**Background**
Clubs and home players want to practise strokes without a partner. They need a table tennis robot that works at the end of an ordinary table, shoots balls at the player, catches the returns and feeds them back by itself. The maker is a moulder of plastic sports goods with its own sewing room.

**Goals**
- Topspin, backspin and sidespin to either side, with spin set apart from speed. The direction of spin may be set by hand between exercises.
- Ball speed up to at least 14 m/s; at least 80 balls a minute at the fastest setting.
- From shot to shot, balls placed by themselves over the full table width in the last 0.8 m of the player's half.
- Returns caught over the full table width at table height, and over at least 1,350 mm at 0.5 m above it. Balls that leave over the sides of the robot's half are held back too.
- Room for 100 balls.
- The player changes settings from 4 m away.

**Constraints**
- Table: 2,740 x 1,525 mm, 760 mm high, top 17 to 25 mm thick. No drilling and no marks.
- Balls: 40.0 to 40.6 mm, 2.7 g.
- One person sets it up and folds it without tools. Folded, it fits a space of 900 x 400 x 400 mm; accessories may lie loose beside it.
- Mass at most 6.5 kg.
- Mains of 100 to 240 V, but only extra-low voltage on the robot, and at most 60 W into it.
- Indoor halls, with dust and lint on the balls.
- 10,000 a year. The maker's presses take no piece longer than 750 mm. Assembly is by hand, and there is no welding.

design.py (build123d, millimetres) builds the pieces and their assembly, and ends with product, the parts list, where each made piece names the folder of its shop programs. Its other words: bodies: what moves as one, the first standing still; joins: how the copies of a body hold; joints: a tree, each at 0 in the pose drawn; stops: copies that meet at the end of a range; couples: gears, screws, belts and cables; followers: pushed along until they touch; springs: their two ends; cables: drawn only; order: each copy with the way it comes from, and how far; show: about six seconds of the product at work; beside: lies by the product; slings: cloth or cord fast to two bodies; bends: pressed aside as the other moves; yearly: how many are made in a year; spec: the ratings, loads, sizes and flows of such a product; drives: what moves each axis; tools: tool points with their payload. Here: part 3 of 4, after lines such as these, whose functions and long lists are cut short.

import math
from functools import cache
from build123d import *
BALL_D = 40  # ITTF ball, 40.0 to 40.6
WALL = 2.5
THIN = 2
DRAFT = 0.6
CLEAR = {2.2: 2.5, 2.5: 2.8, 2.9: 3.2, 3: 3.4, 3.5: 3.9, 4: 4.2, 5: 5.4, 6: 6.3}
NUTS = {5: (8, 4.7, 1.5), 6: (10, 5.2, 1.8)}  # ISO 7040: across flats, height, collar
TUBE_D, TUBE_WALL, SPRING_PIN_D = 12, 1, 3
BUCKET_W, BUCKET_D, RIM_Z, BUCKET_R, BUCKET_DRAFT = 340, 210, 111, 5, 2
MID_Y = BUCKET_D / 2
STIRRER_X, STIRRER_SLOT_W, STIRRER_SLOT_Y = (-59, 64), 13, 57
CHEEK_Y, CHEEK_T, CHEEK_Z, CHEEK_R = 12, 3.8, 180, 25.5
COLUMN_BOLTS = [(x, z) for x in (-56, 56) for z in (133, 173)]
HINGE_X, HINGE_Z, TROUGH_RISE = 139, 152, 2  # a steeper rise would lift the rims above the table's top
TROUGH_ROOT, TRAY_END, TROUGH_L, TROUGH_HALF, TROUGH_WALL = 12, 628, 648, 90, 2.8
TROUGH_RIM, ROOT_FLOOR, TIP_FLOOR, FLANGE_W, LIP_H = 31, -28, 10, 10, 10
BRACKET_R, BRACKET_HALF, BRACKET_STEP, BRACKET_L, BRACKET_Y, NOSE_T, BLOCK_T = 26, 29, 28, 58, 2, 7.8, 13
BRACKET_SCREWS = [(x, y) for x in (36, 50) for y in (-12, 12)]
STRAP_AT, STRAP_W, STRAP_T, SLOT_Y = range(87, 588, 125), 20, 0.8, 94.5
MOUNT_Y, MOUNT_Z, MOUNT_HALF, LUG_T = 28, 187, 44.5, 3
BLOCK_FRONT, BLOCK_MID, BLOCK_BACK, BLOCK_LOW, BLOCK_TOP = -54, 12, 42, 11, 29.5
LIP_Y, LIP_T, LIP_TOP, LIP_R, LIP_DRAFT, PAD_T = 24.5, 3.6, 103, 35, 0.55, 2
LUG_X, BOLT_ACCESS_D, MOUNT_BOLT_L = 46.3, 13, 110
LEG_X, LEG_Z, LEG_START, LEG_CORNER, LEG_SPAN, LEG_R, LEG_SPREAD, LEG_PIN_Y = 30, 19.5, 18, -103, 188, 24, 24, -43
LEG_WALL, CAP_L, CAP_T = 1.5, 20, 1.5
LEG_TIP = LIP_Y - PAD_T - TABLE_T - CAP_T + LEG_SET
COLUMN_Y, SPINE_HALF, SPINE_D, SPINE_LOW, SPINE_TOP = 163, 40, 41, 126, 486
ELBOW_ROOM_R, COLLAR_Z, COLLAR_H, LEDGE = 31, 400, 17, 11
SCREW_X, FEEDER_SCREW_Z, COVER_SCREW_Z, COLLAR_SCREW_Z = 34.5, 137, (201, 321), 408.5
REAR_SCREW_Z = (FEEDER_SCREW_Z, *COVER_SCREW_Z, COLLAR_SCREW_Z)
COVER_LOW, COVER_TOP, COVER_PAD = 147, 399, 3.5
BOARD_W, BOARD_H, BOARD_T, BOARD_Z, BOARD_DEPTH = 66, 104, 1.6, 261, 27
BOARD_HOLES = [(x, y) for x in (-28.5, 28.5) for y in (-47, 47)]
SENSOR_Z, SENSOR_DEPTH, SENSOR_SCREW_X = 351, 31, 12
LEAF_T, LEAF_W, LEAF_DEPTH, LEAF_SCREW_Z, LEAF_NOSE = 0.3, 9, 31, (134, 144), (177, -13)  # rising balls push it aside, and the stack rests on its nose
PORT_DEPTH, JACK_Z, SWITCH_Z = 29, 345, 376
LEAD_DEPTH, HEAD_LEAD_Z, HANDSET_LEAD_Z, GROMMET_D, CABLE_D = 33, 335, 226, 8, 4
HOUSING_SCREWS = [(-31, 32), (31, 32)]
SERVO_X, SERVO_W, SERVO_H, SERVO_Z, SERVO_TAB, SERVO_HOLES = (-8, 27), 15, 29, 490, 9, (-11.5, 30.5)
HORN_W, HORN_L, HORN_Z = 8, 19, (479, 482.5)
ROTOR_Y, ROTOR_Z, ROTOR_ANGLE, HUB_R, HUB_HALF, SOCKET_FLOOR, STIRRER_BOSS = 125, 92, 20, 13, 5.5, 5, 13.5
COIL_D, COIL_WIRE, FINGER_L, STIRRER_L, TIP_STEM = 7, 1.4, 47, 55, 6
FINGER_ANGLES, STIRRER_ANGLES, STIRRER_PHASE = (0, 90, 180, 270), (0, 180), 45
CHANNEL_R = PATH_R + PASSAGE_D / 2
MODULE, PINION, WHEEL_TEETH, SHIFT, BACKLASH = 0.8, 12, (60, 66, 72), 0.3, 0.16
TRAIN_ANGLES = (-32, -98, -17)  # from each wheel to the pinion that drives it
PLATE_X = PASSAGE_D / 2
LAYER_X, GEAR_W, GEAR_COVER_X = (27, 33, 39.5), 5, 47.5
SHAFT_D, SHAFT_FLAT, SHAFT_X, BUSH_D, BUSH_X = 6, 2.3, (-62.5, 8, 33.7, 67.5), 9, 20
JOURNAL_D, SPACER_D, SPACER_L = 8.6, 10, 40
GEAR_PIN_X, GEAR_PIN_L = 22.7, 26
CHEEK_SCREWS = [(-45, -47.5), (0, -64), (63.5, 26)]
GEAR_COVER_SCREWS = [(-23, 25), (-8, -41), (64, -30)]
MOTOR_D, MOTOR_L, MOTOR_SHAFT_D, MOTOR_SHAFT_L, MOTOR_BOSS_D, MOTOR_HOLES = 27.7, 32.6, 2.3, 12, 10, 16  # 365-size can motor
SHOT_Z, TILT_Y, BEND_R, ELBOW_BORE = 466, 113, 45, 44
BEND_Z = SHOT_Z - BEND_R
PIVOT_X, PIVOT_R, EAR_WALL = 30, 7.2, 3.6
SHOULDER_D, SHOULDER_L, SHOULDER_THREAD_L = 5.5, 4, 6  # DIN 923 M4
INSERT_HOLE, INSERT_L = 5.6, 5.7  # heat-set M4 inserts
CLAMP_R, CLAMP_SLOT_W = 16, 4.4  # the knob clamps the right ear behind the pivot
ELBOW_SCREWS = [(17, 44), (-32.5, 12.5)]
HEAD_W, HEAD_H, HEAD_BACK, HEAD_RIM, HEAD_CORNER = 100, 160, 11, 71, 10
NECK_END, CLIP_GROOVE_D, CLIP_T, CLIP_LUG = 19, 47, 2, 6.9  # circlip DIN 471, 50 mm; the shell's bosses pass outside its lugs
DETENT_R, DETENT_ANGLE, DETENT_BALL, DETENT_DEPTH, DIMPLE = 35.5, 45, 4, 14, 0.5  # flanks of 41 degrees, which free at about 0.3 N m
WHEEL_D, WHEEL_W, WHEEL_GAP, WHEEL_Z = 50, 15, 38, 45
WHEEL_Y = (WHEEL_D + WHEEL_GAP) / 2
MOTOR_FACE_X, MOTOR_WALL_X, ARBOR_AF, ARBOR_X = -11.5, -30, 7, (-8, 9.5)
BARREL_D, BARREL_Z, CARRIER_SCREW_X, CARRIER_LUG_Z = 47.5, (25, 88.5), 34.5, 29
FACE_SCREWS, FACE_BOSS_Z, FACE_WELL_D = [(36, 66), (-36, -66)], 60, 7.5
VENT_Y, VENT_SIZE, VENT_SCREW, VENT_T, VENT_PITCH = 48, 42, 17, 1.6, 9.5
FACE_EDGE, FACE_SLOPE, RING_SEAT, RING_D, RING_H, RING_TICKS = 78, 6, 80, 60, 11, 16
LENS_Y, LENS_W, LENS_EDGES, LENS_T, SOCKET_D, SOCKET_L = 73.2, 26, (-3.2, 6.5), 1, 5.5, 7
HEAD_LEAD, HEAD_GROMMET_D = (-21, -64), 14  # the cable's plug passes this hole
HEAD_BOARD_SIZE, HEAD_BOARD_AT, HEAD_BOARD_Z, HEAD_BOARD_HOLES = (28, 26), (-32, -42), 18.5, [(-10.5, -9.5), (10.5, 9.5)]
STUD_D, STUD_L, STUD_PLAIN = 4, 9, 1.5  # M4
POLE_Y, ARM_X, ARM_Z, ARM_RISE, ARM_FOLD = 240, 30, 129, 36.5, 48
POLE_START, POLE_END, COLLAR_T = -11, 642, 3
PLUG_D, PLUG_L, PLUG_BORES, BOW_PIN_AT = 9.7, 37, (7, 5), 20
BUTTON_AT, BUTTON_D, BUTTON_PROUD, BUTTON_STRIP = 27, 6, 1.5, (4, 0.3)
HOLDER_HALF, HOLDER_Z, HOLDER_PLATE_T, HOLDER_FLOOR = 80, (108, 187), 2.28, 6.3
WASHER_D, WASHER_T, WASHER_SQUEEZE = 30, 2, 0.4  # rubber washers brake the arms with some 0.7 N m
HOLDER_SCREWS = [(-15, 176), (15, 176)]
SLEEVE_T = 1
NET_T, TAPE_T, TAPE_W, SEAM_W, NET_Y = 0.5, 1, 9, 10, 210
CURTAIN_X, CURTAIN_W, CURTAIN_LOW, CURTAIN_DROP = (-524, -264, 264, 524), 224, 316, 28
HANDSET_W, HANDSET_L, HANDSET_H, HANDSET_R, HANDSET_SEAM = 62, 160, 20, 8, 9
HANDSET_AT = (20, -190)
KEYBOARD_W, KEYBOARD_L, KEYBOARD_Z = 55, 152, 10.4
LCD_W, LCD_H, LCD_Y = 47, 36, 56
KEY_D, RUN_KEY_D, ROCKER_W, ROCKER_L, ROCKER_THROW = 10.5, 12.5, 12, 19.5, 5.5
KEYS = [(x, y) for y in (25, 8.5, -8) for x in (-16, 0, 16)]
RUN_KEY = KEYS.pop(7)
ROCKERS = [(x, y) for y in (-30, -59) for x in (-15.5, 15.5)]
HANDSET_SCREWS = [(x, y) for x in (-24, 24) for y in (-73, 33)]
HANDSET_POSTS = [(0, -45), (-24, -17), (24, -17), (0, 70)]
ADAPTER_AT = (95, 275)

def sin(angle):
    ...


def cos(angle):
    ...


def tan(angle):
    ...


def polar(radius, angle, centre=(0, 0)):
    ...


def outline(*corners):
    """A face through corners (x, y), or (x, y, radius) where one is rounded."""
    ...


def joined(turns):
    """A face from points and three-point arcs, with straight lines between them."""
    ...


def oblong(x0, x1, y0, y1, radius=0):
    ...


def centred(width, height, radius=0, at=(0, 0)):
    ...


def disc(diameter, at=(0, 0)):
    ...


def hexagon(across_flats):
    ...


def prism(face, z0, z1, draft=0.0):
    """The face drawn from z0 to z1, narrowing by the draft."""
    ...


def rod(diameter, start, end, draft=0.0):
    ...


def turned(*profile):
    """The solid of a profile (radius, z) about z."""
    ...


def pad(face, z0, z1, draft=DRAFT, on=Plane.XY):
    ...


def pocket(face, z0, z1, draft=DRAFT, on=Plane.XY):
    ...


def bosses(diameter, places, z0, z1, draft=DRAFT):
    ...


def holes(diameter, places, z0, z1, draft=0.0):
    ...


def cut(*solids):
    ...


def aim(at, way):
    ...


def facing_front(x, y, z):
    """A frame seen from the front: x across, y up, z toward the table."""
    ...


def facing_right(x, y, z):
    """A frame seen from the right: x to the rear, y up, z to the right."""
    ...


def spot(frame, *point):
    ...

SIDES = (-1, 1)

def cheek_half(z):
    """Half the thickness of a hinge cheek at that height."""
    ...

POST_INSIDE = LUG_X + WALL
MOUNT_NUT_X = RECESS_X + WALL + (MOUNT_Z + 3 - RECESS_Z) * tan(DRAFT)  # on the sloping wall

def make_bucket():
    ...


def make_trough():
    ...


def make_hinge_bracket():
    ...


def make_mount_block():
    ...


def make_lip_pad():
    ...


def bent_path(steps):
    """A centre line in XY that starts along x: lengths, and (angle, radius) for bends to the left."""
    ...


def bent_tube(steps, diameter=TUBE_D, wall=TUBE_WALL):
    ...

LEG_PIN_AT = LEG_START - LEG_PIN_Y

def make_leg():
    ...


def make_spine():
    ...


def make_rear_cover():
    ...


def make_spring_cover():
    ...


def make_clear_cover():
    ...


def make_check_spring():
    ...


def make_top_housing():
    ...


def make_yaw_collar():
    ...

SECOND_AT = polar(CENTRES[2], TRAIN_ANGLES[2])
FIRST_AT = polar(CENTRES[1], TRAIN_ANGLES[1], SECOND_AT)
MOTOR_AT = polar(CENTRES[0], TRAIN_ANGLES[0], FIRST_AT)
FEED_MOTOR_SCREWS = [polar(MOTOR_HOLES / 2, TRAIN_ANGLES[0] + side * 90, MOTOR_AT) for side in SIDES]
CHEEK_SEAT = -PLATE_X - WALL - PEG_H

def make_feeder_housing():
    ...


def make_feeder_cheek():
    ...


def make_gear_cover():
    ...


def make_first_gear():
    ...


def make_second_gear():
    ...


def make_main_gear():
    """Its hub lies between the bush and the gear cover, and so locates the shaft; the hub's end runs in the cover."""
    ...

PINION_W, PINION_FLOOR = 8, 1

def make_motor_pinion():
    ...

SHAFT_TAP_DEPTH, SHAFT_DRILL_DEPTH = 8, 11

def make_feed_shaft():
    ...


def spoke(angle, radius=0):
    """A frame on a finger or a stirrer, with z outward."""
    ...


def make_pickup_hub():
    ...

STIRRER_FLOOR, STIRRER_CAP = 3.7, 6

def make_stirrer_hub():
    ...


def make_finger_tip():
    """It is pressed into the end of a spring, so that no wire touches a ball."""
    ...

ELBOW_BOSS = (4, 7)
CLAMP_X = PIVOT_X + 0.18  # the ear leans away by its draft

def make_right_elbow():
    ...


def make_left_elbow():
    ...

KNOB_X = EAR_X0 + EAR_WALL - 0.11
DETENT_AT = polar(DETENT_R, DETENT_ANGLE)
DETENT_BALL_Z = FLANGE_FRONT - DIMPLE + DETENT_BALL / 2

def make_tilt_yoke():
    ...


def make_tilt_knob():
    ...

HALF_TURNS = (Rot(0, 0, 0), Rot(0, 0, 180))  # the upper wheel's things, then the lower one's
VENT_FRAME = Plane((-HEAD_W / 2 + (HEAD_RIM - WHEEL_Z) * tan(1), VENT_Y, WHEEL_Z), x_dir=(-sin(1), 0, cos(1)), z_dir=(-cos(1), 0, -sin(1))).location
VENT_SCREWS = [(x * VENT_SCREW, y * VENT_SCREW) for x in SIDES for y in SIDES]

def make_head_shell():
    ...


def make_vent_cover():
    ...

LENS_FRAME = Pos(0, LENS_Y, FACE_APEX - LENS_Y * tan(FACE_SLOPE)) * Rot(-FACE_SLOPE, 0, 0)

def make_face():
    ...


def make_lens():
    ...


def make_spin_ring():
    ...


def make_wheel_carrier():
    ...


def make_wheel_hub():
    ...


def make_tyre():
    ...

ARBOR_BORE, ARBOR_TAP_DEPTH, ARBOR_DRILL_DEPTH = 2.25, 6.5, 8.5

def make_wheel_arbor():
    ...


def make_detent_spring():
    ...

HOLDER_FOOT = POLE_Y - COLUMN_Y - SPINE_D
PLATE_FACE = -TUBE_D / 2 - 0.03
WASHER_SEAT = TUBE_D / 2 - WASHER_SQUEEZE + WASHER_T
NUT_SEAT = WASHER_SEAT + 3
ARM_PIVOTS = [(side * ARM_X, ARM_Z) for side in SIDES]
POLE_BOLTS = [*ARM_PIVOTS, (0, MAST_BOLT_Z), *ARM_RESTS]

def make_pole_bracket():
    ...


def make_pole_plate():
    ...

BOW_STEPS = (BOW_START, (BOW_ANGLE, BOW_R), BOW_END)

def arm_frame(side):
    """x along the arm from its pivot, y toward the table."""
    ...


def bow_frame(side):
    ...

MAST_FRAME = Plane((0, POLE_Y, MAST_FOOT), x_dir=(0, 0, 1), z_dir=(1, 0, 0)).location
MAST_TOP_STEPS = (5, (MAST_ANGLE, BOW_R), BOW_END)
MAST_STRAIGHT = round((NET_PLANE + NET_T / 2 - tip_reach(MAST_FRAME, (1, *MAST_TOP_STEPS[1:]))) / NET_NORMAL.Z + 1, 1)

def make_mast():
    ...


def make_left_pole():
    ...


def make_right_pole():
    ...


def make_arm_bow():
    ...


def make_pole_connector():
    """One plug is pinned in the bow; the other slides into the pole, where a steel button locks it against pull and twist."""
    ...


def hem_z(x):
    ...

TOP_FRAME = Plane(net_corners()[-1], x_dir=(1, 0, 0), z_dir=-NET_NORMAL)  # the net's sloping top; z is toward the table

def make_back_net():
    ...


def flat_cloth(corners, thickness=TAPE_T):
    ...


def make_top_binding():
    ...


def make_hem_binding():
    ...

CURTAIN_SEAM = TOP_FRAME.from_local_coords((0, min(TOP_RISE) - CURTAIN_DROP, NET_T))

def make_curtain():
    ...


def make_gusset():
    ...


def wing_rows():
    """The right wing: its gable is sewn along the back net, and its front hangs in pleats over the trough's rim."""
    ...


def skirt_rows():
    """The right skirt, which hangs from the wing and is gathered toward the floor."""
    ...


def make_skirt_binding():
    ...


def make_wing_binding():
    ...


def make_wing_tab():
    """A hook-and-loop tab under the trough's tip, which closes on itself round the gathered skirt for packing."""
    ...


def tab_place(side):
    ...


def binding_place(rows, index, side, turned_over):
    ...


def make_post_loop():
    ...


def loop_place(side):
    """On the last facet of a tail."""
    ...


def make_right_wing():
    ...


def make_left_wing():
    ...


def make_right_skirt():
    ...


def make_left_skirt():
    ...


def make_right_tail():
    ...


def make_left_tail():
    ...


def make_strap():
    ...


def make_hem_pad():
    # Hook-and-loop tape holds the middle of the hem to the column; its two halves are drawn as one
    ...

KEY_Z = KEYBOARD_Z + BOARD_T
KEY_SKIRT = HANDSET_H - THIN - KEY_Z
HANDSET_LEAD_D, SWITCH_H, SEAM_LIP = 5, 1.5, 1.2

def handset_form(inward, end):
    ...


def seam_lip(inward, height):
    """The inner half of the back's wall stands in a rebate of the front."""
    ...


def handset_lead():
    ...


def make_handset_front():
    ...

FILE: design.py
def handset_wells():
    return [rod(5.2, (*at, 0), (*at, KEYBOARD_Z - THIN), 1) for at in HANDSET_SCREWS]


@cache
def make_handset_back():
    with BuildPart() as back:
        add(handset_form(0, 0))
        cut(handset_form(THIN, 0))
        add(seam_lip(1.05, SEAM_LIP) - prism(centred(HANDSET_W - 2 * THIN, HANDSET_L - 2 * THIN, HANDSET_R - THIN), HANDSET_SEAM, HANDSET_SEAM + SEAM_LIP))
        bosses(8, HANDSET_SCREWS, 1, KEYBOARD_Z, 1)
        bosses(3, HANDSET_POSTS, 1, KEYBOARD_Z, 1)
        cut(*handset_wells(), handset_lead())
        holes(CLEAR[2.2], HANDSET_SCREWS, KEYBOARD_Z - THIN, KEYBOARD_Z)
    return back.part


WINDOW_OUTLINE = [(x * (LCD_W / 2 + 1.5), y * (LCD_H / 2 + 1.5), 3) for x, y in ((-1, -1), (1, -1), (1, 1), (-1, 1))]
WINDOW_T = 0.5


@cache
def make_display_window():
    return flat_cloth(WINDOW_OUTLINE, WINDOW_T)


def rubber_key(shape, plungers):
    """A cap on a thin web inside a skirt that stands on the board; shape gives its outline, grown by a margin."""
    web = KEY_SKIRT - 1.6
    with BuildPart() as key:
        pad(shape(2), 0, KEY_SKIRT)
        pocket(shape(0.9), 0, web, 1)
        pocket(shape(0.9), KEY_SKIRT, web + 0.6, 1)
        pad(shape(0), web, KEY_SKIRT + THIN + 2, 2)
        fillet(key.faces().sort_by(Axis.Z)[-1].edges(), 1)
        bosses(4, plungers, web, SWITCH_H + 0.2, 10)
    return key.part


@cache
def make_key():
    return rubber_key(lambda more: disc(KEY_D + 2 * more), [(0, 0)])


@cache
def make_run_key():
    return rubber_key(lambda more: disc(RUN_KEY_D + 2 * more), [(0, 0)])


@cache
def make_rocker():
    return rubber_key(lambda more: centred(ROCKER_W + 2 * more, ROCKER_L + 2 * more, 3 + more), [(0, side * ROCKER_THROW) for side in SIDES])


# ---- Circuit boards, bare
@cache
def make_main_board():
    with BuildPart() as board:
        extrude(centred(BOARD_W, BOARD_H), BOARD_T)
        holes(3.2, BOARD_HOLES, 0, BOARD_T)
    return board.part


@cache
def make_head_board():
    with BuildPart() as board:
        extrude(centred(*HEAD_BOARD_SIZE), BOARD_T)
        holes(2.7, HEAD_BOARD_HOLES, 0, BOARD_T)
    return board.part


KEYBOARD_CORNER = 3
KEYBOARD_OUTLINE = [(x * (KEYBOARD_W / 2 - a), y * (KEYBOARD_L / 2 - KEYBOARD_CORNER + a)) for x, y, cuts in ((-1, -1, (0, 1)), (1, -1, (1, 0)), (1, 1, (0, 1)), (-1, 1, (1, 0))) for a in (KEYBOARD_CORNER * k for k in cuts)]


@cache
def make_handset_board():
    with BuildPart() as board:
        extrude(outline(*KEYBOARD_OUTLINE), BOARD_T)
        holes(2.7, HANDSET_SCREWS, 0, BOARD_T)
    return board.part


# ---- Bought parts
def pan_screw(d, length, head_d, head_h, point=0.0):
    tip = [(d / 10, -length), (d / 2, point - length)] if point else [(d * 0.38, -length), (d / 2, d * 0.12 - length)]
    with BuildPart() as screw:
        add(turned((0, -length), *tip, (d / 2, 0), (head_d / 2, 0), (head_d / 2, head_h * 0.5), (head_d * 0.31, head_h), (0, head_h)))
        cut(*(prism(centred(w, h), head_h, head_h * 0.45) for w, h in ((d * 0.9, d * 0.22), (d * 0.22, d * 0.9))))
    return screw.part


@cache
def make_tapping_screw(d, length):
    return pan_screw(d, length, *{2.2: (4.2, 1.8), 2.9: (5.5, 2.4), 3.5: (6.6, 2.9)}[d], point=0.8 * d)


@cache
def make_machine_screw(d, length):
    return pan_screw(d, length, *{2.5: (5, 2.1), 3: (5.6, 2.4), 4: (8, 3.1), 5: (9.5, 3.7), 6: (12, 4.6)}[d])


@cache
def make_cap_screw():
    """ISO 4762 M6."""
    with BuildPart() as screw:
        add(turned((0, -MOUNT_BOLT_L), (2.4, -MOUNT_BOLT_L), (3, 0.6 - MOUNT_BOLT_L), (3, 0), (5, 0), (5, 5.4), (4.4, 6), (0, 6)))
        pocket(hexagon(5), 6, 2.7, 0)
    return screw.part


@cache
def make_nut(d, across_flats, height, collar=0):
    with BuildPart() as nut:
        extrude(hexagon(across_flats), height)
        if collar:
            bosses(across_flats - 0.6, [(0, 0)], height, height + collar, 15)
        holes(d, [(0, 0)], 0, height + collar)
    return nut.part


@cache
def make_wing_nut():
    with BuildPart() as nut:
        bosses(10, [(0, 0)], 0, 6.5, 8.7)
        for side in SIDES:
            pad(outline((side * 3.5, 2.3), (side * 9.7, 6.5), (side * 12.5, 11.5), (side * 8.5, 13), (side * 3.5, 6.5)), -1, 1, 0, Plane.XZ)
        holes(5, [(0, 0)], 0, 6.5)
    return nut.part


@cache
def make_ring(bore, outside, height):
    """A washer, a spacer, a spring pin or a close-wound spring."""
    with BuildPart() as ring:
        Cylinder(outside / 2, height, align=(Align.CENTER, Align.CENTER, Align.MIN))
        Hole(bore / 2)
    return ring.part


@cache
def make_insert():
    # Its knurl, 6.3 across, melts 0.35 deep into the wall and isn't drawn
    with BuildPart() as insert:
        bosses(INSERT_HOLE + 0.08, [(0, 0)], 0, -INSERT_L)
        holes(4, [(0, 0)], 0, -INSERT_L)
    return insert.part


@cache
def make_dowel(length):
    with BuildPart() as dowel:
        add(turned((0, 0), (1.2, 0), (1.5, 0.3), (1.5, length - 0.3), (1.2, length), (0, length)))
    return dowel.part


@cache
def make_ball(diameter):
    with BuildPart() as ball:
        Sphere(diameter / 2)
    return ball.part


def lathe_part(*profile):
    with BuildPart() as part:
        add(turned(*profile))
    return part.part


@cache
def make_shoulder_screw():
    """DIN 923 M4; the origin lies on its shoulder."""
    top = SHOULDER_L + 2.4
    with BuildPart() as screw:
        add(turned((0, -SHOULDER_THREAD_L), (1.6, -SHOULDER_THREAD_L), (2, 0.4 - SHOULDER_THREAD_L), (2, 0), (SHOULDER_D / 2, 0), (SHOULDER_D / 2, SHOULDER_L), (4.25, SHOULDER_L), (4.25, top - 0.4), (3.85, top), (0, top)))
        pocket(centred(10, 1), top, top - 1.2, 0)
    return screw.part


@cache
def make_leg_cap():
    r = TUBE_D / 2
    return lathe_part((0, 0), (r - 0.18, 0), (r - 0.18, -CAP_L), (r + 1, -CAP_L), (r + CAP_T, 0), (r, CAP_T), (0, CAP_T))


@cache
def make_bush():
    seat, bore, r = LAYER_X[1] - 1, SHAFT_D / 2 + 0.03, BUSH_D / 2
    return lathe_part((bore, BUSH_X), (r - 0.3, BUSH_X), (r, BUSH_X + 0.3), (r, seat), (5.75, seat), (5.75, seat + 1.5), (bore + 0.3, seat + 1.5), (bore, seat + 1.2))


@cache
def make_grommet(hole, panel):
    """It is moulded on its cable, and takes the pull."""
    r = hole / 2
    return lathe_part((CABLE_D / 2, 1.5), (r + 1.2, 1.5), (r + 1.2, 0), (r, 0), (r, -panel), (r + 0.8, -panel), (r - 0.2, -panel - 2.5), (CABLE_D / 2, -panel - 2.5))


@cache
def make_strain_relief():
    r = HANDSET_LEAD_D / 2
    return lathe_part((2, 12), (r, 12), (r + 1, 0.2), (r, 0.2), (r, -THIN - 0.3), (r + 1, -THIN - 0.3), (r + 1, -THIN - 2), (2, -THIN - 2))


@cache
def make_circlip():
    lugs = [polar((CLIP_GROOVE_D + CLIP_LUG) / 2, 270 + side * 11) for side in SIDES]
    with BuildPart() as clip:
        bosses(CLIP_GROOVE_D + 9, [(0, 0)], 0, CLIP_T, 0)
        bosses(CLIP_LUG - 0.1, lugs, 0, CLIP_T, 0)
        holes(CLIP_GROOVE_D, [(0, 0)], 0, CLIP_T)
        holes(2.5, lugs, 0, CLIP_T)
        pocket(oblong(-1.5, 1.5, -35, 0), 0, CLIP_T, 0)
    return clip.part


@cache
def make_snap_button():
    """A domed button on a V of spring strip, whose legs press on the bore."""
    (width, t), r, top = BUTTON_STRIP, BUTTON_D / 2, TUBE_D / 2 + BUTTON_PROUD
    leg, bend = math.sqrt((PLUG_BORES[0] / 2 - 0.1) ** 2 - (width / 2) ** 2), BUTTON_AT - 4
    strip = [(-r - 1, leg), (r + 1, leg), (bend, 1.2, 1), (bend, -1.2, 1), (-r - 1, -leg), (-r - 1, t - leg), (bend - t, t - 1.2, 1 - t), (bend - t, 1.2 - t, 1 - t), (r + 1, leg - t), (-r - 1, leg - t)]
    with BuildPart() as button:
        pad(outline(*strip), -width / 2, width / 2, 0, Plane.XZ)
        revolve(Plane.XZ * joined([[(0, leg)], [(width / 2, leg)], [(r, leg + 0.6)], [(r, top - BUTTON_PROUD), (r * 0.56, top - 0.39), (0, top)]]), Axis.Z)
    return button.part


MOTOR_TAG = 10
MOTOR_THREADS = [{"male": False, "d": 2.5, "pitch": 0.45, "from": [side * MOTOR_HOLES / 2, 0, 0], "to": [side * MOTOR_HOLES / 2, 0, -5]} for side in SIDES]


@cache
def make_motor():
    r = MOTOR_D / 2
    with BuildPart() as motor:
        add(turned((0, WALL), (MOTOR_BOSS_D / 2, WALL), (MOTOR_BOSS_D / 2, 0), (r - 1, 0), (r, -1), (r, -MOTOR_L), (4.5, -MOTOR_L), (4.5, -MOTOR_L - 2.6), (0, -MOTOR_L - 2.6)))
        for side in SIDES:
            pad(centred(0.6, 3, 0, (side * MOTOR_TAG, 0)), -MOTOR_L, -MOTOR_L - 2.8, 0)
        holes(2.5, [(side * MOTOR_HOLES / 2, 0) for side in SIDES], 0, -5)
        holes(MOTOR_SHAFT_D + 0.06, [(0, 0)], WALL, -MOTOR_L - 1)
    return motor.part


@cache
def make_motor_shaft():
    r = MOTOR_SHAFT_D / 2
    return lathe_part((0, -MOTOR_L - 0.9), (r, -MOTOR_L - 0.9), (r, MOTOR_SHAFT_L - 0.3), (r - 0.3, MOTOR_SHAFT_L), (0, MOTOR_SHAFT_L))


@cache
def make_servo():
    with BuildPart() as servo:
        extrude(oblong(*SERVO_X, -SERVO_W / 2, SERVO_W / 2, 1.5), SERVO_H)
        pad(oblong(SERVO_HOLES[0] - 3, SERVO_HOLES[1] + 3, -SERVO_W / 2 + 0.5, SERVO_W / 2 - 0.5, 1.5), SERVO_TAB - 2, SERVO_TAB, 0)
        bosses(12, [(0, 0)], 0, -2, 0)
        holes(CLEAR[2.2], [(x, 0) for x in SERVO_HOLES], SERVO_TAB - 2, SERVO_TAB)
        holes(6.06, [(0, 0)], -2, 6)
    return servo.part


@cache
def make_servo_horn():
    with BuildPart() as horn:
        pad(oblong(-HORN_W / 2, HORN_L, -HORN_W / 2, HORN_W / 2, 3.5), HORN_Z[0] - SERVO_Z, HORN_Z[1] - SERVO_Z, 0)
        bosses(6, [(0, 0)], HORN_Z[1] - SERVO_Z, 5.9, 0)
    return horn.part


@cache
def make_ball_sensor():
    with BuildPart() as sensor:
        extrude(centred(32, 12, 1), BOARD_T)
        pad(centred(10.2, 5.8), 0, -8, 0)
        pad(centred(10, 4, 0, (0, 3)), BOARD_T, BOARD_T + 5, 0)
        holes(CLEAR[2.2], [(side * SENSOR_SCREW_X, 0) for side in SIDES], 0, BOARD_T)
    return sensor.part


@cache
def make_jack():
    return lathe_part((0, -13), (3.25, -13), (3.25, -8), (4, -8), (4, 0), (5, 0), (5, 2), (2.75, 2), (2.75, -8), (0, -8))


@cache
def make_dc_plug():
    """5.5 x 2.1 barrel plug."""
    return lathe_part((0, -7.5), (2.75, -7.5), (2.75, 2), (4.6, 2), (4.6, 16), (2.6, 26), (0, 26))


@cache
def make_switch():
    with BuildPart() as switch:
        pad(centred(19, 12.7), 0, -11, 0)
        pad(centred(7.8, 4.8), -11, -17, 0)
        pad(centred(21, 15, 1), 0, 2, 0)
        for side in SIDES:  # spring wings that catch behind the wall
            pad(outline((side * 9, -WALL - 0.1), (side * 10, -WALL - 0.1), (side * 9.4, -8), (side * 9, -8)), -2.5, 2.5, 0, Plane.XZ)
        pad(outline((-8.3, 2), (8.3, 2), (8.3, 5), (0, 3), (-8.3, 3)), -5, 5, 0, Plane.XZ)
    return switch.part


@cache
def make_lamp():
    with BuildPart() as lamp:
        add(turned((0, 0), (1.9, 0), (1.9, 1), (1.5, 1), (1.5, 4), (0.7, 5.1), (0, 5.2)))
        pad(centred(3, 0.5), 0, -4, 0)
    return lamp.part


@cache
def make_display():
    with BuildPart() as display:
        extrude(centred(LCD_W + 4, LCD_H + 2), KEY_SKIRT)
    return display.part


ADAPTER_L, ADAPTER_W, ADAPTER_H = 115, 50, 32


@cache
def make_adapter():
    with BuildPart() as adapter:
        extrude(centred(ADAPTER_L, ADAPTER_W, 5), ADAPTER_H)
        fillet(adapter.faces().sort_by(Axis.Z)[-1].edges(), 3)
        cut(*(rod(9, (-ADAPTER_L / 2, y, ADAPTER_H / 2), (-ADAPTER_L / 2 + 14, y, ADAPTER_H / 2)) for y in (-4.3, 4.3)))  # IEC 60320 C8 inlet
    return adapter.part


@cache
def make_sleeve(steps):
    """Tubular webbing, sewn shut at the tip."""
    path = bent_path(steps)
    with BuildPart() as sleeve:
        add(bent_tube(steps, TUBE_D + 2 * SLEEVE_T, SLEEVE_T))
        add(rod(TUBE_D + 2 * SLEEVE_T, path @ 1, path @ 1 + (path % 1) * SLEEVE_T))
    return sleeve.part


# ---- Frames
COLUMN = facing_front(0, COLUMN_Y, 0)
FEEDER = facing_right(0, ROTOR_Y, ROTOR_Z)
ROTOR = FEEDER * Rot(0, 0, ROTOR_ANGLE)
STIRRER_HUBS = [ROTOR * Pos(0, 0, x) * Rot(turn, 0, 0) * Rot(0, 0, -STIRRER_PHASE) for x, turn in zip(STIRRER_X, (180, 0))]
FINGERS = [ROTOR * spoke(angle, SOCKET_FLOOR) for angle in FINGER_ANGLES]
STIRRERS = [hub * spoke(angle, SOCKET_FLOOR) for hub in STIRRER_HUBS for angle in STIRRER_ANGLES]
ELBOW = facing_right(0, COLUMN_Y, BEND_Z)
HEAD = facing_front(0, TILT_Y, SHOT_Z)
HOLDER = facing_front(0, POLE_Y, 0)
MOUNT = Pos(0, MOUNT_Y, MOUNT_Z)
TOP = Pos(0, COLUMN_Y, SPINE_TOP)
SERVO = Pos(0, COLUMN_Y, SERVO_Z)
HANDSET = Pos(*HANDSET_AT, 0)
MAIN_BOARD = Plane((0, COLUMN_Y + BOARD_DEPTH, BOARD_Z), x_dir=(-1, 0, 0), z_dir=(0, 1, 0)).location
SENSOR = Plane((0, COLUMN_Y + SENSOR_DEPTH, SENSOR_Z), x_dir=(1, 0, 0), z_dir=(0, 1, 0)).location
HEAD_BOARD = HEAD * Pos(*HEAD_BOARD_AT, HEAD_BOARD_Z)
FEED_MOTOR = FEEDER * Pos(*MOTOR_AT, PLATE_X) * Rot(0, 0, TRAIN_ANGLES[0] + 90)
HALVES = [HEAD * turn for turn in HALF_TURNS]
WHEELS = [half * Plane((0, WHEEL_Y, WHEEL_Z), x_dir=(0, 0, 1), z_dir=(1, 0, 0)).location for half in HALVES]
WHEEL_MOTORS = [wheel * Pos(0, 0, MOTOR_FACE_X) for wheel in WHEELS]
LENSES = [half * LENS_FRAME for half in HALVES]
TROUGHS = [Pos(side * HINGE_X, MID_Y, HINGE_Z) * Rot(0, 0, 90 - 90 * side) * Rot(0, -TROUGH_RISE, 0) for side in SIDES]
BRACKETS = [trough * Plane((0, side * (MID_Y - BRACKET_Y), 0), x_dir=(1, 0, 0), z_dir=(0, side, 0)).location for trough in TROUGHS for side in SIDES]
CHEEK_INSIDE = BRACKET_Y - CHEEK_Y - cheek_half(HINGE_Z)
LEGS = [MOUNT * Plane((side * LEG_X, LEG_START, LEG_Z), x_dir=(0, -1, 0), z_dir=(-cos(LEG_SPREAD), 0, side * sin(LEG_SPREAD))).location for side in SIDES]
PORT_X = SPINE_HALF - (SPINE_D - PORT_DEPTH) * tan(DRAFT)
PORT_Y = COLUMN_Y + PORT_DEPTH
LEAD_X, LEAD_Y = (SPINE_D - LEAD_DEPTH) * tan(DRAFT) - SPINE_HALF, COLUMN_Y + LEAD_DEPTH
JACK = aim((PORT_X, PORT_Y, JACK_Z), (1, 0, 0))
FLIP = Rot(180, 0, 0)
MUZZLE_Z = RING_SEAT + 2
STACK_Z = [ROTOR_Z + CHANNEL_R - 0.5 + BALL_D * k for k in range(1, 7)]
ELBOW_BALLS = [polar(BEND_R, angle, (-BEND_R, 0)) for angle in (13, 66)]
WHITE_Z = STACK_Z.pop(3)


def meshed(angle, teeth, line):
    """The turn of a pinion that lies along line from a wheel which is turned by angle."""
    return line + 180 - (0.5 - (line - angle) * teeth / 360) * 360 / PINION


SECOND_ANGLE = meshed(ROTOR_ANGLE, WHEEL_TEETH[2], TRAIN_ANGLES[2])
FIRST_ANGLE = meshed(SECOND_ANGLE, WHEEL_TEETH[1], TRAIN_ANGLES[1])

PINION_ANGLE = meshed(FIRST_ANGLE, WHEEL_TEETH[0], TRAIN_ANGLES[0])


def strap_frame(trough, side, x):
    at = spot(trough, x, 0, TROUGH_RIM)
    return Pos(at[0], NET_Y, at[2]) * Rot(0, -side * TROUGH_RISE, 0)


if __name__ == "__main__":
    case_screw, small_screw, long_screw = make_tapping_screw(2.9, 9.5), make_tapping_screw(2.2, 6.5), make_tapping_screw(2.2, 9.5)
    assembly = Compound(children=[
        Location() * make_bucket(),  # Bucket-1
        *[trough * make_trough() for trough in TROUGHS],  # Trough
        *[bracket * make_hinge_bracket() for bracket in BRACKETS],  # Hinge bracket
        *[bracket * Pos(*at, -BLOCK_T - TROUGH_WALL - 0.12 - (TROUGH_RIM - (at[1] * way) + 3) * tan(1)) * FLIP * make_tapping_screw(3.5, 13) for bracket, way in zip(BRACKETS, (1, -1, 1, -1)) for at in BRACKET_SCREWS],  # Bracket screw
        *[bracket * make_machine_screw(6, 20) for bracket in BRACKETS],  # Hinge bolt
        *[bracket * Pos(0, 0, CHEEK_INSIDE - 0.05) * FLIP * Rot(0, 0, 30 + TROUGH_RISE * way) * make_nut(6, *NUTS[6]) for bracket, way in zip(BRACKETS, (1, -1, 1, -1))],  # Hinge nut
        MOUNT * make_mount_block(),  # Mount block-1
        MOUNT * Pos(0, LIP_Y, BLOCK_TOP + 0.5) * Rot(90 - LIP_DRAFT, 0, 0) * make_lip_pad(),  # Lip pad-1
        MOUNT * aim((-POST_INSIDE, 0, 0), (-1, 0, 0)) * make_cap_screw(),  # Mount bolt-1
        facing_right(MOUNT_NUT_X, MOUNT_Y, MOUNT_Z) * Rot(0, 0, 30) * make_nut(6, *NUTS[6]),  # Mount nut-1
        *[leg * make_leg() for leg in LEGS],  # Leg
        *[leg * aim((LEG_START - LEG_TIP, LEG_SPAN, 0), (-1, 0, 0)) * make_leg_cap() for leg in LEGS],  # Leg cap
        *[leg * aim((LEG_PIN_AT, -TUBE_D / 2 + 0.2, 0), (0, 1, 0)) * make_ring(1.8, SPRING_PIN_D + 0.09, 20) for leg in LEGS],  # Leg pin
        COLUMN * make_spine(),  # Spine-1
        COLUMN * Pos(0, 0, -SPINE_D) * make_rear_cover(),  # Rear cover-1
        COLUMN * Pos(0, 0, -SPINE_D) * make_spring_cover(),  # Spring cover-1
        *[COLUMN * Pos(side * SCREW_X, z, -SPINE_D - THIN) * FLIP * case_screw for side in SIDES for z in REAR_SCREW_Z],  # Rear screw
        COLUMN * make_clear_cover(),  # Clear cover-1
        *[COLUMN * Pos(side * SCREW_X, z, COVER_PAD) * case_screw for side in SIDES for z in COVER_SCREW_Z],  # Cover screw
        COLUMN * make_check_spring(),  # Check spring-1
        *[COLUMN * Pos(0, z, -LEAF_DEPTH - LEAF_T) * FLIP * small_screw for z in LEAF_SCREW_Z],  # Spring screw
        SENSOR * make_ball_sensor(),  # Ball sensor-1
        *[SENSOR * Pos(side * SENSOR_SCREW_X, 0, BOARD_T) * small_screw for side in SIDES],  # Sensor screw
        MAIN_BOARD * make_main_board(),  # Main board-1
        *[MAIN_BOARD * Pos(*at, BOARD_T) * case_screw for at in BOARD_HOLES],  # Board screw
        JACK * make_jack(),  # Jack-1
        JACK * Pos(0, 0, -WALL - 0.03) * FLIP * make_nut(8, 11, 2.5),  # Jack nut-1
        JACK * make_dc_plug(),  # Supply plug-1
        Plane((PORT_X + 0.04, PORT_Y, SWITCH_Z), x_dir=(0, 0, 1), z_dir=(1, 0, 0)).location * make_switch(),  # Power switch-1
        aim((LEAD_X, LEAD_Y, HEAD_LEAD_Z), (-1, 0, 0)) * make_grommet(GROMMET_D, WALL),  # Column grommet-1
        aim((LEAD_X, LEAD_Y, HANDSET_LEAD_Z), (-1, 0, 0)) * make_grommet(GROMMET_D, WALL),  # Handset grommet-1
        FEEDER * make_feeder_housing(),  # Feeder housing-1
        FEEDER * make_feeder_cheek(),  # Feeder cheek-1
        *[FEEDER * Pos(*at, CHEEK_SEAT) * FLIP * case_screw for at in CHEEK_SCREWS],  # Cheek screw
        *[COLUMN * Pos(side * SCREW_X, FEEDER_SCREW_Z, COVER_PAD - 0.1) * case_screw for side in SIDES],  # Feeder screw
        FEEDER * Pos(0, 0, GEAR_COVER_X) * make_gear_cover(),  # Gear cover-1
        *[FEEDER * Pos(*at, GEAR_COVER_X + WALL) * case_screw for at in GEAR_COVER_SCREWS],  # Gear cover screw
        FEEDER * make_bush(),  # Bush-1
        *[FEEDER * Pos(*at, GEAR_PIN_X) * make_dowel(GEAR_PIN_L) for at in (FIRST_AT, SECOND_AT)],  # Gear pin
        FEED_MOTOR * make_motor(),  # Feed motor-1
        FEED_MOTOR * make_motor_shaft(),  # Feed armature-1
        *[FEEDER * Pos(*at, PLATE_X + WALL) * make_machine_screw(2.5, 5) for at in FEED_MOTOR_SCREWS],  # Feed motor screw
        FEEDER * Pos(*MOTOR_AT, PLATE_X + MOTOR_SHAFT_L + PINION_FLOOR - PINION_W) * Rot(0, 0, PINION_ANGLE) * make_motor_pinion(),  # Motor pinion-1
        FEEDER * Pos(*FIRST_AT, LAYER_X[0]) * Rot(0, 0, FIRST_ANGLE) * make_first_gear(),  # First gear-1
        FEEDER * Pos(*SECOND_AT, LAYER_X[1]) * Rot(0, 0, SECOND_ANGLE) * make_second_gear(),  # Second gear-1
        ROTOR * Pos(0, 0, LAYER_X[2]) * make_main_gear(),  # Main gear-1
        ROTOR * make_feed_shaft(),  # Feed shaft-1
        ROTOR * make_pickup_hub(),  # Pickup hub-1
        ROTOR * Pos(0, 0, -HUB_HALF - SPACER_L) * make_ring(SHAFT_D + 0.2, SPACER_D, SPACER_L),  # Shaft spacer-1
        *[hub * make_stirrer_hub() for hub in STIRRER_HUBS],  # Stirrer hub
        *[hub * Pos(0, 0, STIRRER_CAP) * make_machine_screw(3, 8) for hub in STIRRER_HUBS],  # Pickup screw
        *[finger * make_ring(COIL_D - 2 * COIL_WIRE, COIL_D, FINGER_L) for finger in FINGERS],  # Finger
        *[stirrer * make_ring(COIL_D - 2 * COIL_WIRE, COIL_D, STIRRER_L) for stirrer in STIRRERS],  # Stirrer
        *[coil * Pos(0, 0, length) * make_finger_tip() for coils, length in ((FINGERS, FINGER_L), (STIRRERS, STIRRER_L)) for coil in coils],  # Finger tip
        Pos(0, COLUMN_Y, COLLAR_Z) * make_yaw_collar(),  # Yaw collar-1
        *[COLUMN * Pos(side * SCREW_X, COLLAR_SCREW_Z, COVER_PAD - 0.05) * case_screw for side in SIDES],  # Collar screw
        TOP * make_top_housing(),  # Top housing-1
        *[TOP * Pos(*at, WALL) * case_screw for at in HOUSING_SCREWS],  # Housing screw
        SERVO * make_servo(),  # Yaw servo-1
        SERVO * Rot(0, 0, 90) * make_servo_horn(),  # Servo horn-1
        *[SERVO * Pos(x, 0, SERVO_TAB - 2) * FLIP * long_screw for x in SERVO_HOLES],  # Servo screw
        ELBOW * make_right_elbow(),  # Right elbow-1
        ELBOW * make_left_elbow(),  # Left elbow-1
        *[ELBOW * Pos(*at, -ELBOW_BOSS[0]) * FLIP * case_screw for at in ELBOW_SCREWS],  # Elbow screw
        *[HEAD * aim((side * PIVOT_X, 0, 0), (side, 0, 0)) * make_insert() for side in SIDES],  # Pivot insert
        HEAD * aim((CLAMP_X, 0, -CLAMP_R), (1, 0, 0)) * make_insert(),  # Clamp insert-1
        *[HEAD * aim((side * PIVOT_X, 0, 0), (side, 0, 0)) * make_shoulder_screw() for side in SIDES],  # Pivot screw
        HEAD * aim((KNOB_X, 0, -CLAMP_R), (1, 0, 0)) * make_tilt_knob(),  # Tilt knob-1
        HEAD * make_tilt_yoke(),  # Tilt yoke-1
        HEAD * Pos(0, 0, NECK_END + 0.15) * Rot(0, 0, 45) * make_circlip(),  # Circlip-1
        HEAD * make_head_shell(),  # Head shell-1
        HEAD * Pos(*DETENT_AT, DETENT_BALL_Z) * make_ball(DETENT_BALL),  # Detent ball-1
        HEAD * Pos(*DETENT_AT, DETENT_BALL_Z + DETENT_BALL / 2) * make_detent_spring(),  # Detent spring-1
        HEAD * Pos(*HEAD_LEAD, HEAD_BACK) * FLIP * make_grommet(HEAD_GROMMET_D, THIN),  # Head grommet-1
        HEAD_BOARD * make_head_board(),  # Head board-1
        *[HEAD_BOARD * Pos(*at, BOARD_T) * small_screw for at in HEAD_BOARD_HOLES],  # Head board screw
        HEAD * make_wheel_carrier(),  # Wheel carrier-1
        *[HEAD * Pos(side * CARRIER_SCREW_X, 0, CARRIER_LUG_Z + 3) * case_screw for side in SIDES],  # Carrier screw
        *[motor * make_motor() for motor in WHEEL_MOTORS],  # Wheel motor
        *[motor * make_motor_shaft() for motor in WHEEL_MOTORS],  # Wheel armature
        *[motor * Pos(side * MOTOR_HOLES / 2, 0, WALL) * make_machine_screw(2.5, 5) for motor in WHEEL_MOTORS for side in SIDES],  # Wheel motor screw
        *[wheel * make_wheel_arbor() for wheel in WHEELS],  # Wheel arbor
        *[wheel * make_wheel_hub() for wheel in WHEELS],  # Wheel hub
        *[wheel * make_tyre() for wheel in WHEELS],  # Tyre
        *[wheel * Pos(0, 0, ARBOR_X[1] + THIN) * make_machine_screw(3, 6) for wheel in WHEELS],  # Wheel screw
        HEAD * make_face(),  # Face-1
        *[HEAD * Pos(*at, FACE_BOSS_Z - THIN) * FLIP * case_screw for at in FACE_SCREWS],  # Face screw
        HEAD * Pos(0, 0, RING_SEAT) * make_spin_ring(),  # Spin ring-1
        LENSES[0] * make_lens(),  # Blue lens-1
        LENSES[1] * make_lens(),  # Red lens-1
        *[lens * Pos(0, 0, -SOCKET_L - 1) * make_lamp() for lens in LENSES],  # Lamp
        *[half * VENT_FRAME * make_vent_cover() for half in HALVES],  # Vent cover
        *[half * VENT_FRAME * Pos(*at, VENT_T) * small_screw for half in HALVES for at in VENT_SCREWS],  # Vent screw
        HOLDER * make_pole_bracket(),  # Pole bracket-1
        *[HOLDER * Pos(*at, HOLDER_FOOT - WALL) * FLIP * make_machine_screw(5, 20) for at in COLUMN_BOLTS],  # Column bolt
        *[facing_front(x, BUCKET_D - CHEEK_Y - cheek_half(z) - 0.02, z) * Rot(0, 0, 90) * make_wing_nut() for x, z in COLUMN_BOLTS],  # Wing nut
        HOLDER * Pos(0, 0, PLATE_FACE - HOLDER_PLATE_T) * make_pole_plate(),  # Pole plate-1
        *[HOLDER * Pos(*at, PLATE_FACE - HOLDER_PLATE_T) * FLIP * make_tapping_screw(3.5, 13) for at in HOLDER_SCREWS],  # Plate screw
        *[HOLDER * Pos(*at, PLATE_FACE - HOLDER_PLATE_T) * FLIP * make_machine_screw(5, 30) for at in POLE_BOLTS],  # Pole bolt
        *[HOLDER * Pos(*at, NUT_SEAT) * Rot(0, 0, 30) * make_nut(5, *NUTS[5]) for at in POLE_BOLTS],  # Pole nut
        *[HOLDER * Pos(*at, WASHER_SEAT - WASHER_T) * make_ring(CLEAR[5], WASHER_D, WASHER_T) for at in ARM_PIVOTS],  # Friction washer
        MAST_FRAME * make_mast(),  # Mast-1
        MAST_FRAME * Pos(MAST_STRAIGHT - MAST_TOP_STEPS[0], 0, 0) * make_sleeve(MAST_TOP_STEPS),  # Mast sleeve-1
        arm_frame(-1) * make_left_pole(),  # Left pole-1
        arm_frame(1) * make_right_pole(),  # Right pole-1
        *[bow_frame(side) * Pos(-COLLAR_T / 2, 0, 0) * Rot(0, 90, 0) * Rot(0, 0, 90) * make_pole_connector() for side in SIDES],  # Pole connector
        *[bow_frame(side) * Pos(-COLLAR_T - BUTTON_AT, 0, 0) * Rot(90, 0, 0) * make_snap_button() for side in SIDES],  # Snap button
        *[bow_frame(side) * aim((BOW_PIN_AT, -TUBE_D / 2, 0), (0, 1, 0)) * make_ring(1.8, SPRING_PIN_D + 0.09, TUBE_D) for side in SIDES],  # Bow pin
        *[bow_frame(side) * make_arm_bow() for side in SIDES],  # Arm bow
        *[bow_frame(side) * make_sleeve(BOW_STEPS) for side in SIDES],  # Arm sleeve
        Location() * make_back_net(),  # Back net-1
        TOP_FRAME.location * Pos(0, 0, NET_T / 2) * make_top_binding(),  # Top binding-1
        facing_front(0, NET_Y - NET_T / 2, 0) * make_hem_binding(),  # Hem binding-1
        facing_front(0, NET_Y - NET_T / 2 - TAPE_T, hem_z(0)) * make_hem_pad(),  # Hem pad-1
        facing_right(-NET_T / 2, 0, 0) * make_gusset(),  # Gusset-1
        *[Pos(CURTAIN_SEAM + Vector(x, 0, 0)) * make_curtain() for x in CURTAIN_X],  # Curtain
        Location() * make_left_wing(),  # Left wing-1
        Location() * make_right_wing(),  # Right wing-1
        Location() * make_left_skirt(),  # Left skirt-1
        Location() * make_right_skirt(),  # Right skirt-1
        *[binding_place(wing_rows(), 3, side, side > 0) * make_wing_binding() for side in SIDES],  # Wing binding
        *[binding_place(skirt_rows(), 0, side, side < 0) * make_skirt_binding() for side in SIDES],  # Skirt binding
        *[tab_place(side) * make_wing_tab() for side in SIDES],  # Wing tab
        Location() * make_left_tail(),  # Left tail-1
        Location() * make_right_tail(),  # Right tail-1
        *[loop_place(side) * make_post_loop() for side in SIDES],  # Post loop
        *[strap_frame(trough, side, x) * make_strap() for trough, side in zip(TROUGHS, SIDES) for x in STRAP_AT],  # Strap
        HANDSET * make_handset_back(),  # Handset back-1
        HANDSET * make_handset_front(),  # Handset front-1
        HANDSET * Pos(0, 0, KEYBOARD_Z) * make_handset_board(),  # Handset board-1
        HANDSET * Pos(0, LCD_Y, KEY_Z) * make_display(),  # Display-1
        HANDSET * Pos(0, LCD_Y, HANDSET_H - 0.6) * make_display_window(),  # Display window-1
        *[HANDSET * Pos(*at, KEY_Z) * make_key() for at in KEYS],  # Key
        HANDSET * Pos(*RUN_KEY, KEY_Z) * make_run_key(),  # Run key-1
        *[HANDSET * Pos(*at, KEY_Z) * make_rocker() for at in ROCKERS],  # Rocker
        *[HANDSET * Pos(*at, KEYBOARD_Z - THIN) * FLIP * long_screw for at in HANDSET_SCREWS],  # Handset screw
        HANDSET * aim((0, -HANDSET_L / 2, HANDSET_SEAM - 2.5), (0, -1, 0)) * make_strain_relief(),  # Strain relief-1
        Pos(*ADAPTER_AT, 0) * make_adapter(),  # Mains adapter-1
        *[Pos(0, COLUMN_Y, z) * make_ball(BALL_D) for z in STACK_Z],  # Ball
        *[ELBOW * Pos(*at) * make_ball(BALL_D) for at in ELBOW_BALLS],  # Ball
        HEAD * Pos(0, 0, MUZZLE_Z) * make_ball(BALL_D),  # Ball
        Pos(0, COLUMN_Y, WHITE_Z) * make_ball(BALL_D),  # White ball-1
    ])


# ---- The product
BLACK, MESH = "#1e1e20 plastic", "black clear"


def made(name, material, finish, **more):
    return {name: {"folder": name.lower().replace(" ", "_"), "material": material, "finish": finish, **more}}


def bought(what, *names, **more):
    return {name: {"bought": what, **more} for name in names}


def each(name, *numbers):
    """Copies 1 to n of a piece, or first to last."""
    first, last = numbers if len(numbers) == 2 else (1, *numbers)
    return [f"{name}-{k}" for k in range(first, last + 1)]


def put(copies, way=None, travel=None, **more):
    step = {"put": [copies] if isinstance(copies, str) else copies, **more}
    return {**step, "from": list(way), "travel": travel} if way else step


def hinge(name, on, moves, at, axis, **more):
    return {"name": name, "type": "hinge", "on": on, "moves": moves, "at": list(at), "axis": list(axis), **more}


def lead(d, colour, *legs):
    """A cable through (body, points) legs; it passes each point in the mean direction of the stretches before and after it."""
    points = [(body, Vector(point)) for body, *places in legs for point in places]
    ways = [((points[min(k + 1, len(points) - 1)][1] - at).normalized() if k < len(points) - 1 else Vector()) + ((at - points[k - 1][1]).normalized() if k else Vector()) for k, (_, at) in enumerate(points)]
    return {"d": d, "finish": f"{colour} rubber", "through": [[body, list(at), list(way.normalized())] for (body, at), way in zip(points, ways)]}


LEFT, RIGHT, FRONT, REAR, UP, DOWN = (-1, 0, 0), (1, 0, 0), (0, -1, 0), (0, 1, 0), (0, 0, 1), (0, 0, -1)
HANDS = (("left", -1, 1), ("right", 1, 2))
WHEEL_NAMES = (("upper", -1, 1), ("lower", 1, 2))
# The four fingers bring about three balls a turn; the controller turns on until the sensor has counted one, up to 90 a minute
FEED_RPM = 6000
# The motors' rated speed; the controller holds both wheels under the limit, well below where their carrier may ring
# There the treads run at 21 m/s; the ball takes about 16, and the controller keeps the slower tread under that, so that it grips and the difference gives spin
WHEEL_RPM = 15300
WHEEL_LIMIT = 8000
FEED_MOTOR_NAME, WHEEL_MOTOR_NAME = f"DC motor RS-365, knurled shaft, 12 V 5 W, {FEED_RPM} rpm at 5 mNm", f"DC motor RS-365, knurled shaft, 12 V 17 W, {WHEEL_RPM} rpm at 7 mNm"
SERVO_NAME = "metal-geared servo 35 x 15 x 29, ball-raced, 5 V 3 W, 0.6 Nm"

PIECES = {
    **made("Bucket", "ABS", BLACK), **made("Trough", "ABS", BLACK), **made("Hinge bracket", "PA6-GF30", BLACK),
    **made("Mount block", "PA6-GF30", BLACK), **made("Lip pad", "rubber", "#f0283c rubber"),
    **made("Leg", "mild steel S235", "black paint"),
    **made("Spine", "ABS", BLACK), **made("Rear cover", "ABS", BLACK), **made("Spring cover", "ABS", BLACK), **made("Clear cover", "PC", "clear"), **made("Top housing", "ABS", BLACK),
    **made("Check spring", "stainless spring steel 301", "stainless steel", flexible=True), **made("Yaw collar", "acetal (POM)", BLACK),
    **made("Feeder housing", "ABS", BLACK), **made("Feeder cheek", "ABS", BLACK), **made("Gear cover", "acetal (POM)", BLACK),
    **made("Motor pinion", "acetal (POM)", "white plastic"), **made("First gear", "PA6", "white plastic"),
    **made("Second gear", "acetal (POM)", "white plastic"), **made("Main gear", "PA6", "white plastic"),
    **made("Feed shaft", "free-cutting steel 11SMnPb30", "steel", threads=[{"male": False, "d": 3, "pitch": 0.5, "from": [0, 0, end], "to": [0, 0, end - math.copysign(SHAFT_TAP_DEPTH, end)]} for end in SHAFT_X[::3]]),
    **made("Pickup hub", "acetal (POM)", "white plastic"), **made("Stirrer hub", "acetal (POM)", "white plastic"), **made("Finger tip", "acetal (POM)", "white plastic"),
    **made("Right elbow", "ABS", BLACK), **made("Left elbow", "ABS", BLACK), **made("Tilt yoke", "PA6-GF30", BLACK),
    **made("Tilt knob", "brass C360", "brass", threads=[{"male": True, "d": 4, "pitch": 0.7, "from": [0, 0, -STUD_PLAIN], "to": [0, 0, -STUD_L]}]),
    **made("Head shell", "ABS", BLACK), **made("Vent cover", "ABS", BLACK), **made("Face", "ABS", "#85878b plastic"), **made("Spin ring", "ABS", BLACK),
    **made("Blue lens", "PC", "#3cb4f0 plastic", folder="lens"), **made("Red lens", "PC", "#c8203c plastic", folder="lens"),
    **made("Wheel carrier", "PA6-GF30", BLACK), **made("Wheel hub", "PA6", "white plastic"), **made("Tyre", "rubber NR", "#e8762c rubber"),
    **made("Wheel arbor", "brass C360", "brass", threads=[{"male": False, "d": 3, "pitch": 0.5, "from": [0, 0, ARBOR_X[1]], "to": [0, 0, ARBOR_X[1] - ARBOR_TAP_DEPTH]}]),
    **made("Detent spring", "spring steel", "steel"),
    **made("Pole bracket", "ABS", BLACK), **made("Pole plate", "steel DC01", "black paint"), **made("Pole connector", "PA6-GF30", BLACK),
    **made("Mast", "mild steel S235", "black paint"), **made("Arm bow", "mild steel S235", "black paint"),
    **made("Left pole", "mild steel S235", "black paint"), **made("Right pole", "mild steel S235", "black paint"),
    **{name: piece for cloth in ("Back net", "Gusset", "Curtain", "Left wing", "Right wing", "Left skirt", "Right skirt") for name, piece in made(cloth, "fabric", MESH).items()},
    **made("Left tail", "fabric", "black fabric"), **made("Right tail", "fabric", "black fabric"),
    **made("Handset back", "ABS", BLACK), **made("Handset front", "ABS", BLACK), **made("Display window", "PET", "clear"),
    **made("Key", "silicone", "#6cc8f0 rubber"), **made("Run key", "silicone", "#e02830 rubber"), **made("Rocker", "silicone", "#77777a rubber"),
    **made("Main board", "FR4", "green plastic"), **made("Head board", "FR4", "green plastic"), **made("Handset board", "FR4", "green plastic"),
    **bought("TAPPING 2.9x9.5", "Rear screw", "Cover screw", "Board screw", "Cheek screw", "Feeder screw", "Gear cover screw", "Collar screw", "Housing screw", "Elbow screw", "Carrier screw", "Face screw", finish="zinc steel"),
    **bought("TAPPING 2.2x6.5", "Spring screw", "Sensor screw", "Head board screw"), **bought("TAPPING 2.2x6.5", "Vent screw", finish="blackened steel"),
    **bought("TAPPING 2.2x9.5", "Servo screw", "Handset screw"), **bought("TAPPING 3.5x13", "Bracket screw", "Plate screw"),
    # The screws of the motors, the wheels and the pickup come with a locking patch, DIN 267-28
    **bought("ISO7045 M2.5x5", "Feed motor screw", "Wheel motor screw"), **bought("ISO7045 M3x6", "Wheel screw"), **bought("ISO7045 M3x8", "Pickup screw"),
    **bought(f"heat-set insert M4 x {INSERT_L}, knurl 6.3, for a {INSERT_HOLE} hole", "Pivot insert", "Clamp insert", material="brass", finish="brass", grams=0.7,
             threads=[{"male": False, "d": 4, "pitch": 0.7, "from": [0, 0, 0], "to": [0, 0, -INSERT_L]}]),
    **bought("shoulder screw DIN 923 M4 x 4, with locking patch", "Pivot screw", material="steel", finish="blackened steel", grams=2.2,
             threads=[{"male": True, "d": 4, "pitch": 0.7, "from": [0, 0, 0], "to": [0, 0, -SHOULDER_THREAD_L]}]),
    **bought("ISO7045 M5x20", "Column bolt"), **bought("DIN315 M5", "Wing nut"), **bought("ISO7045 M5x30", "Pole bolt"), **bought("ISO7040 M5", "Pole nut"),
    **bought("ISO7045 M6x20", "Hinge bolt", finish="zinc steel"), **bought(f"ISO4762 M6x{MOUNT_BOLT_L}", "Mount bolt", finish="zinc steel"), **bought("ISO7040 M6", "Hinge nut", "Mount nut"),
    **bought("slotted spring pin ISO 8752 3 x 20", "Leg pin", material="spring steel", finish="blackened steel", grams=0.7),
    **bought("slotted spring pin ISO 8752 3 x 12", "Bow pin", material="spring steel", finish="blackened steel", grams=0.4),
    **bought(f"snap button {BUTTON_D} mm on a V spring, for a {PLUG_BORES[0]} mm bore", "Snap button", material="spring steel", finish="zinc steel", grams=1.3, flexible=True),
    **bought(f"self-adhesive rubber washer 5.4 x {WASHER_D} x {WASHER_T}, 70 Shore A", "Friction washer", material="rubber", finish="black rubber", grams=1.7),
    **bought("ISO2338 3x26", "Gear pin"), **bought("BALL 4", "Detent ball"),
    **{name: {"bought": f"close-wound stainless spring stock {COIL_D} x {COIL_WIRE}, cut to {length}", "material": "stainless steel 304", "finish": "stainless steel", "grams": grams}
       for name, length, grams in (("Finger", FINGER_L, 7.2), ("Stirrer", STIRRER_L, 8.4))},
    **bought(f"nylon spacer 6.2 x {SPACER_D} x {SPACER_L}", "Shaft spacer", material="PA6", finish="white plastic", grams=2.2),
    **bought("3 mm LED with built-in resistor, 12 V 0.12 W", "Lamp", material="acrylic", finish="clear", grams=0.15),
    **bought("JACK 5.5x2.1", "Jack"), **bought("SWITCH rocker", "Power switch"),
    **bought("panel nut M8 x 1, 11 across flats", "Jack nut", material="brass", finish="nickel", grams=1, threads=[{"male": False, "d": 8, "pitch": 1, "from": [0, 0, 0], "to": [0, 0, 2.5]}]),
    **bought("rubber tube cap 12 x 20", "Leg cap", material="rubber", finish="black rubber", grams=2),
    **bought("sintered bronze flanged bush 6 x 9 x 12", "Bush", material="bronze", finish="bronze", grams=4),
    **bought("circlip DIN 471 50 x 2", "Circlip", material="spring steel", finish="blackened steel", grams=10, flexible=True),
    **{name: {"bought": f"moulded-on grommet for {CABLE_D} mm cable, {hole} mm hole, {panel} mm panel", "material": "rubber", "finish": "black rubber", "grams": grams}
       for name, hole, panel, grams in (("Column grommet", GROMMET_D, WALL, 0.4), ("Handset grommet", GROMMET_D, WALL, 0.4), ("Head grommet", HEAD_GROMMET_D, THIN, 1.1))},
    **bought("rubber strain relief for 4 mm cable", "Strain relief", material="rubber", finish="black rubber", grams=0.5),
    **bought(FEED_MOTOR_NAME, "Feed motor", material="steel", finish="zinc steel", grams=56, threads=MOTOR_THREADS),
    **bought(FEED_MOTOR_NAME, "Feed armature", material="steel", finish="steel", grams=1.5),
    **bought(WHEEL_MOTOR_NAME, "Wheel motor", material="steel", finish="zinc steel", grams=56, threads=MOTOR_THREADS),
    **bought(WHEEL_MOTOR_NAME, "Wheel armature", material="steel", finish="steel", grams=1.5),
    **bought(SERVO_NAME, "Yaw servo", material="ABS", finish="black plastic", grams=30), **bought(SERVO_NAME, "Servo horn", material="PA6", finish="white plastic", grams=2),
    **bought("infrared reflex sensor module TCRT5000, 5 V 0.1 W", "Ball sensor", material="FR4", finish="blue plastic", grams=3),
    **bought("backlit LCD module 51 x 38, I2C, 5 V 0.1 W", "Display", material="glass", finish="#6f8583 plastic", grams=16),
    **bought("mains adapter 100-240 V to 12 V 4 A, class II", "Mains adapter", material="PC", finish="black plastic", grams=220),
    **bought("barrel plug 5.5 x 2.1", "Supply plug", material="PVC", finish="black plastic", grams=5),
    **bought("tubular polyester webbing 14 mm, 395 long", "Arm sleeve", material="fabric", finish="black fabric", grams=8),
    **bought("tubular polyester webbing 14 mm, 335 long", "Mast sleeve", material="fabric", finish="black fabric", grams=7),
    **{name: {"bought": f"polyester binding tape, {size}", "material": "fabric", "finish": "black fabric", "grams": grams}
       for name, size, grams in (("Top binding", "9 x 1490", 8), ("Hem binding", "9 x 1580", 8), ("Wing binding", "6 x 580", 2), ("Skirt binding", "9 x 280", 1.3))},
    **bought("hook-and-loop strap 20 x 90", "Strap", material="fabric", finish="#4c4434 fabric", grams=0.9),
    **bought("hook-and-loop tape 9 x 50, the hooks self-adhesive", "Hem pad", material="fabric", finish="black fabric", grams=0.4),
    **bought("elastic tape 6 x 230, sewn into a loop", "Post loop", material="fabric", finish="black fabric", grams=1),
    **bought("hook-and-loop tape 12 x 40", "Wing tab", material="fabric", finish="black fabric", grams=0.3),
    **bought("table tennis ball 40 mm", "Ball", material="ABS", finish="#f58a28 plastic", grams=2.7, prop=True),
    **bought("table tennis ball 40 mm, white", "White ball", material="ABS", finish="white plastic", grams=2.7, prop=True),
}

COILS = [*each("Finger", len(FINGERS)), *each("Stirrer", len(STIRRERS))]
TIPS = each("Finger tip", len(COILS))
COIL_HUBS = ["Pickup hub-1"] * len(FINGERS) + [hub for hub in each("Stirrer hub", 2) for _ in STIRRER_ANGLES]
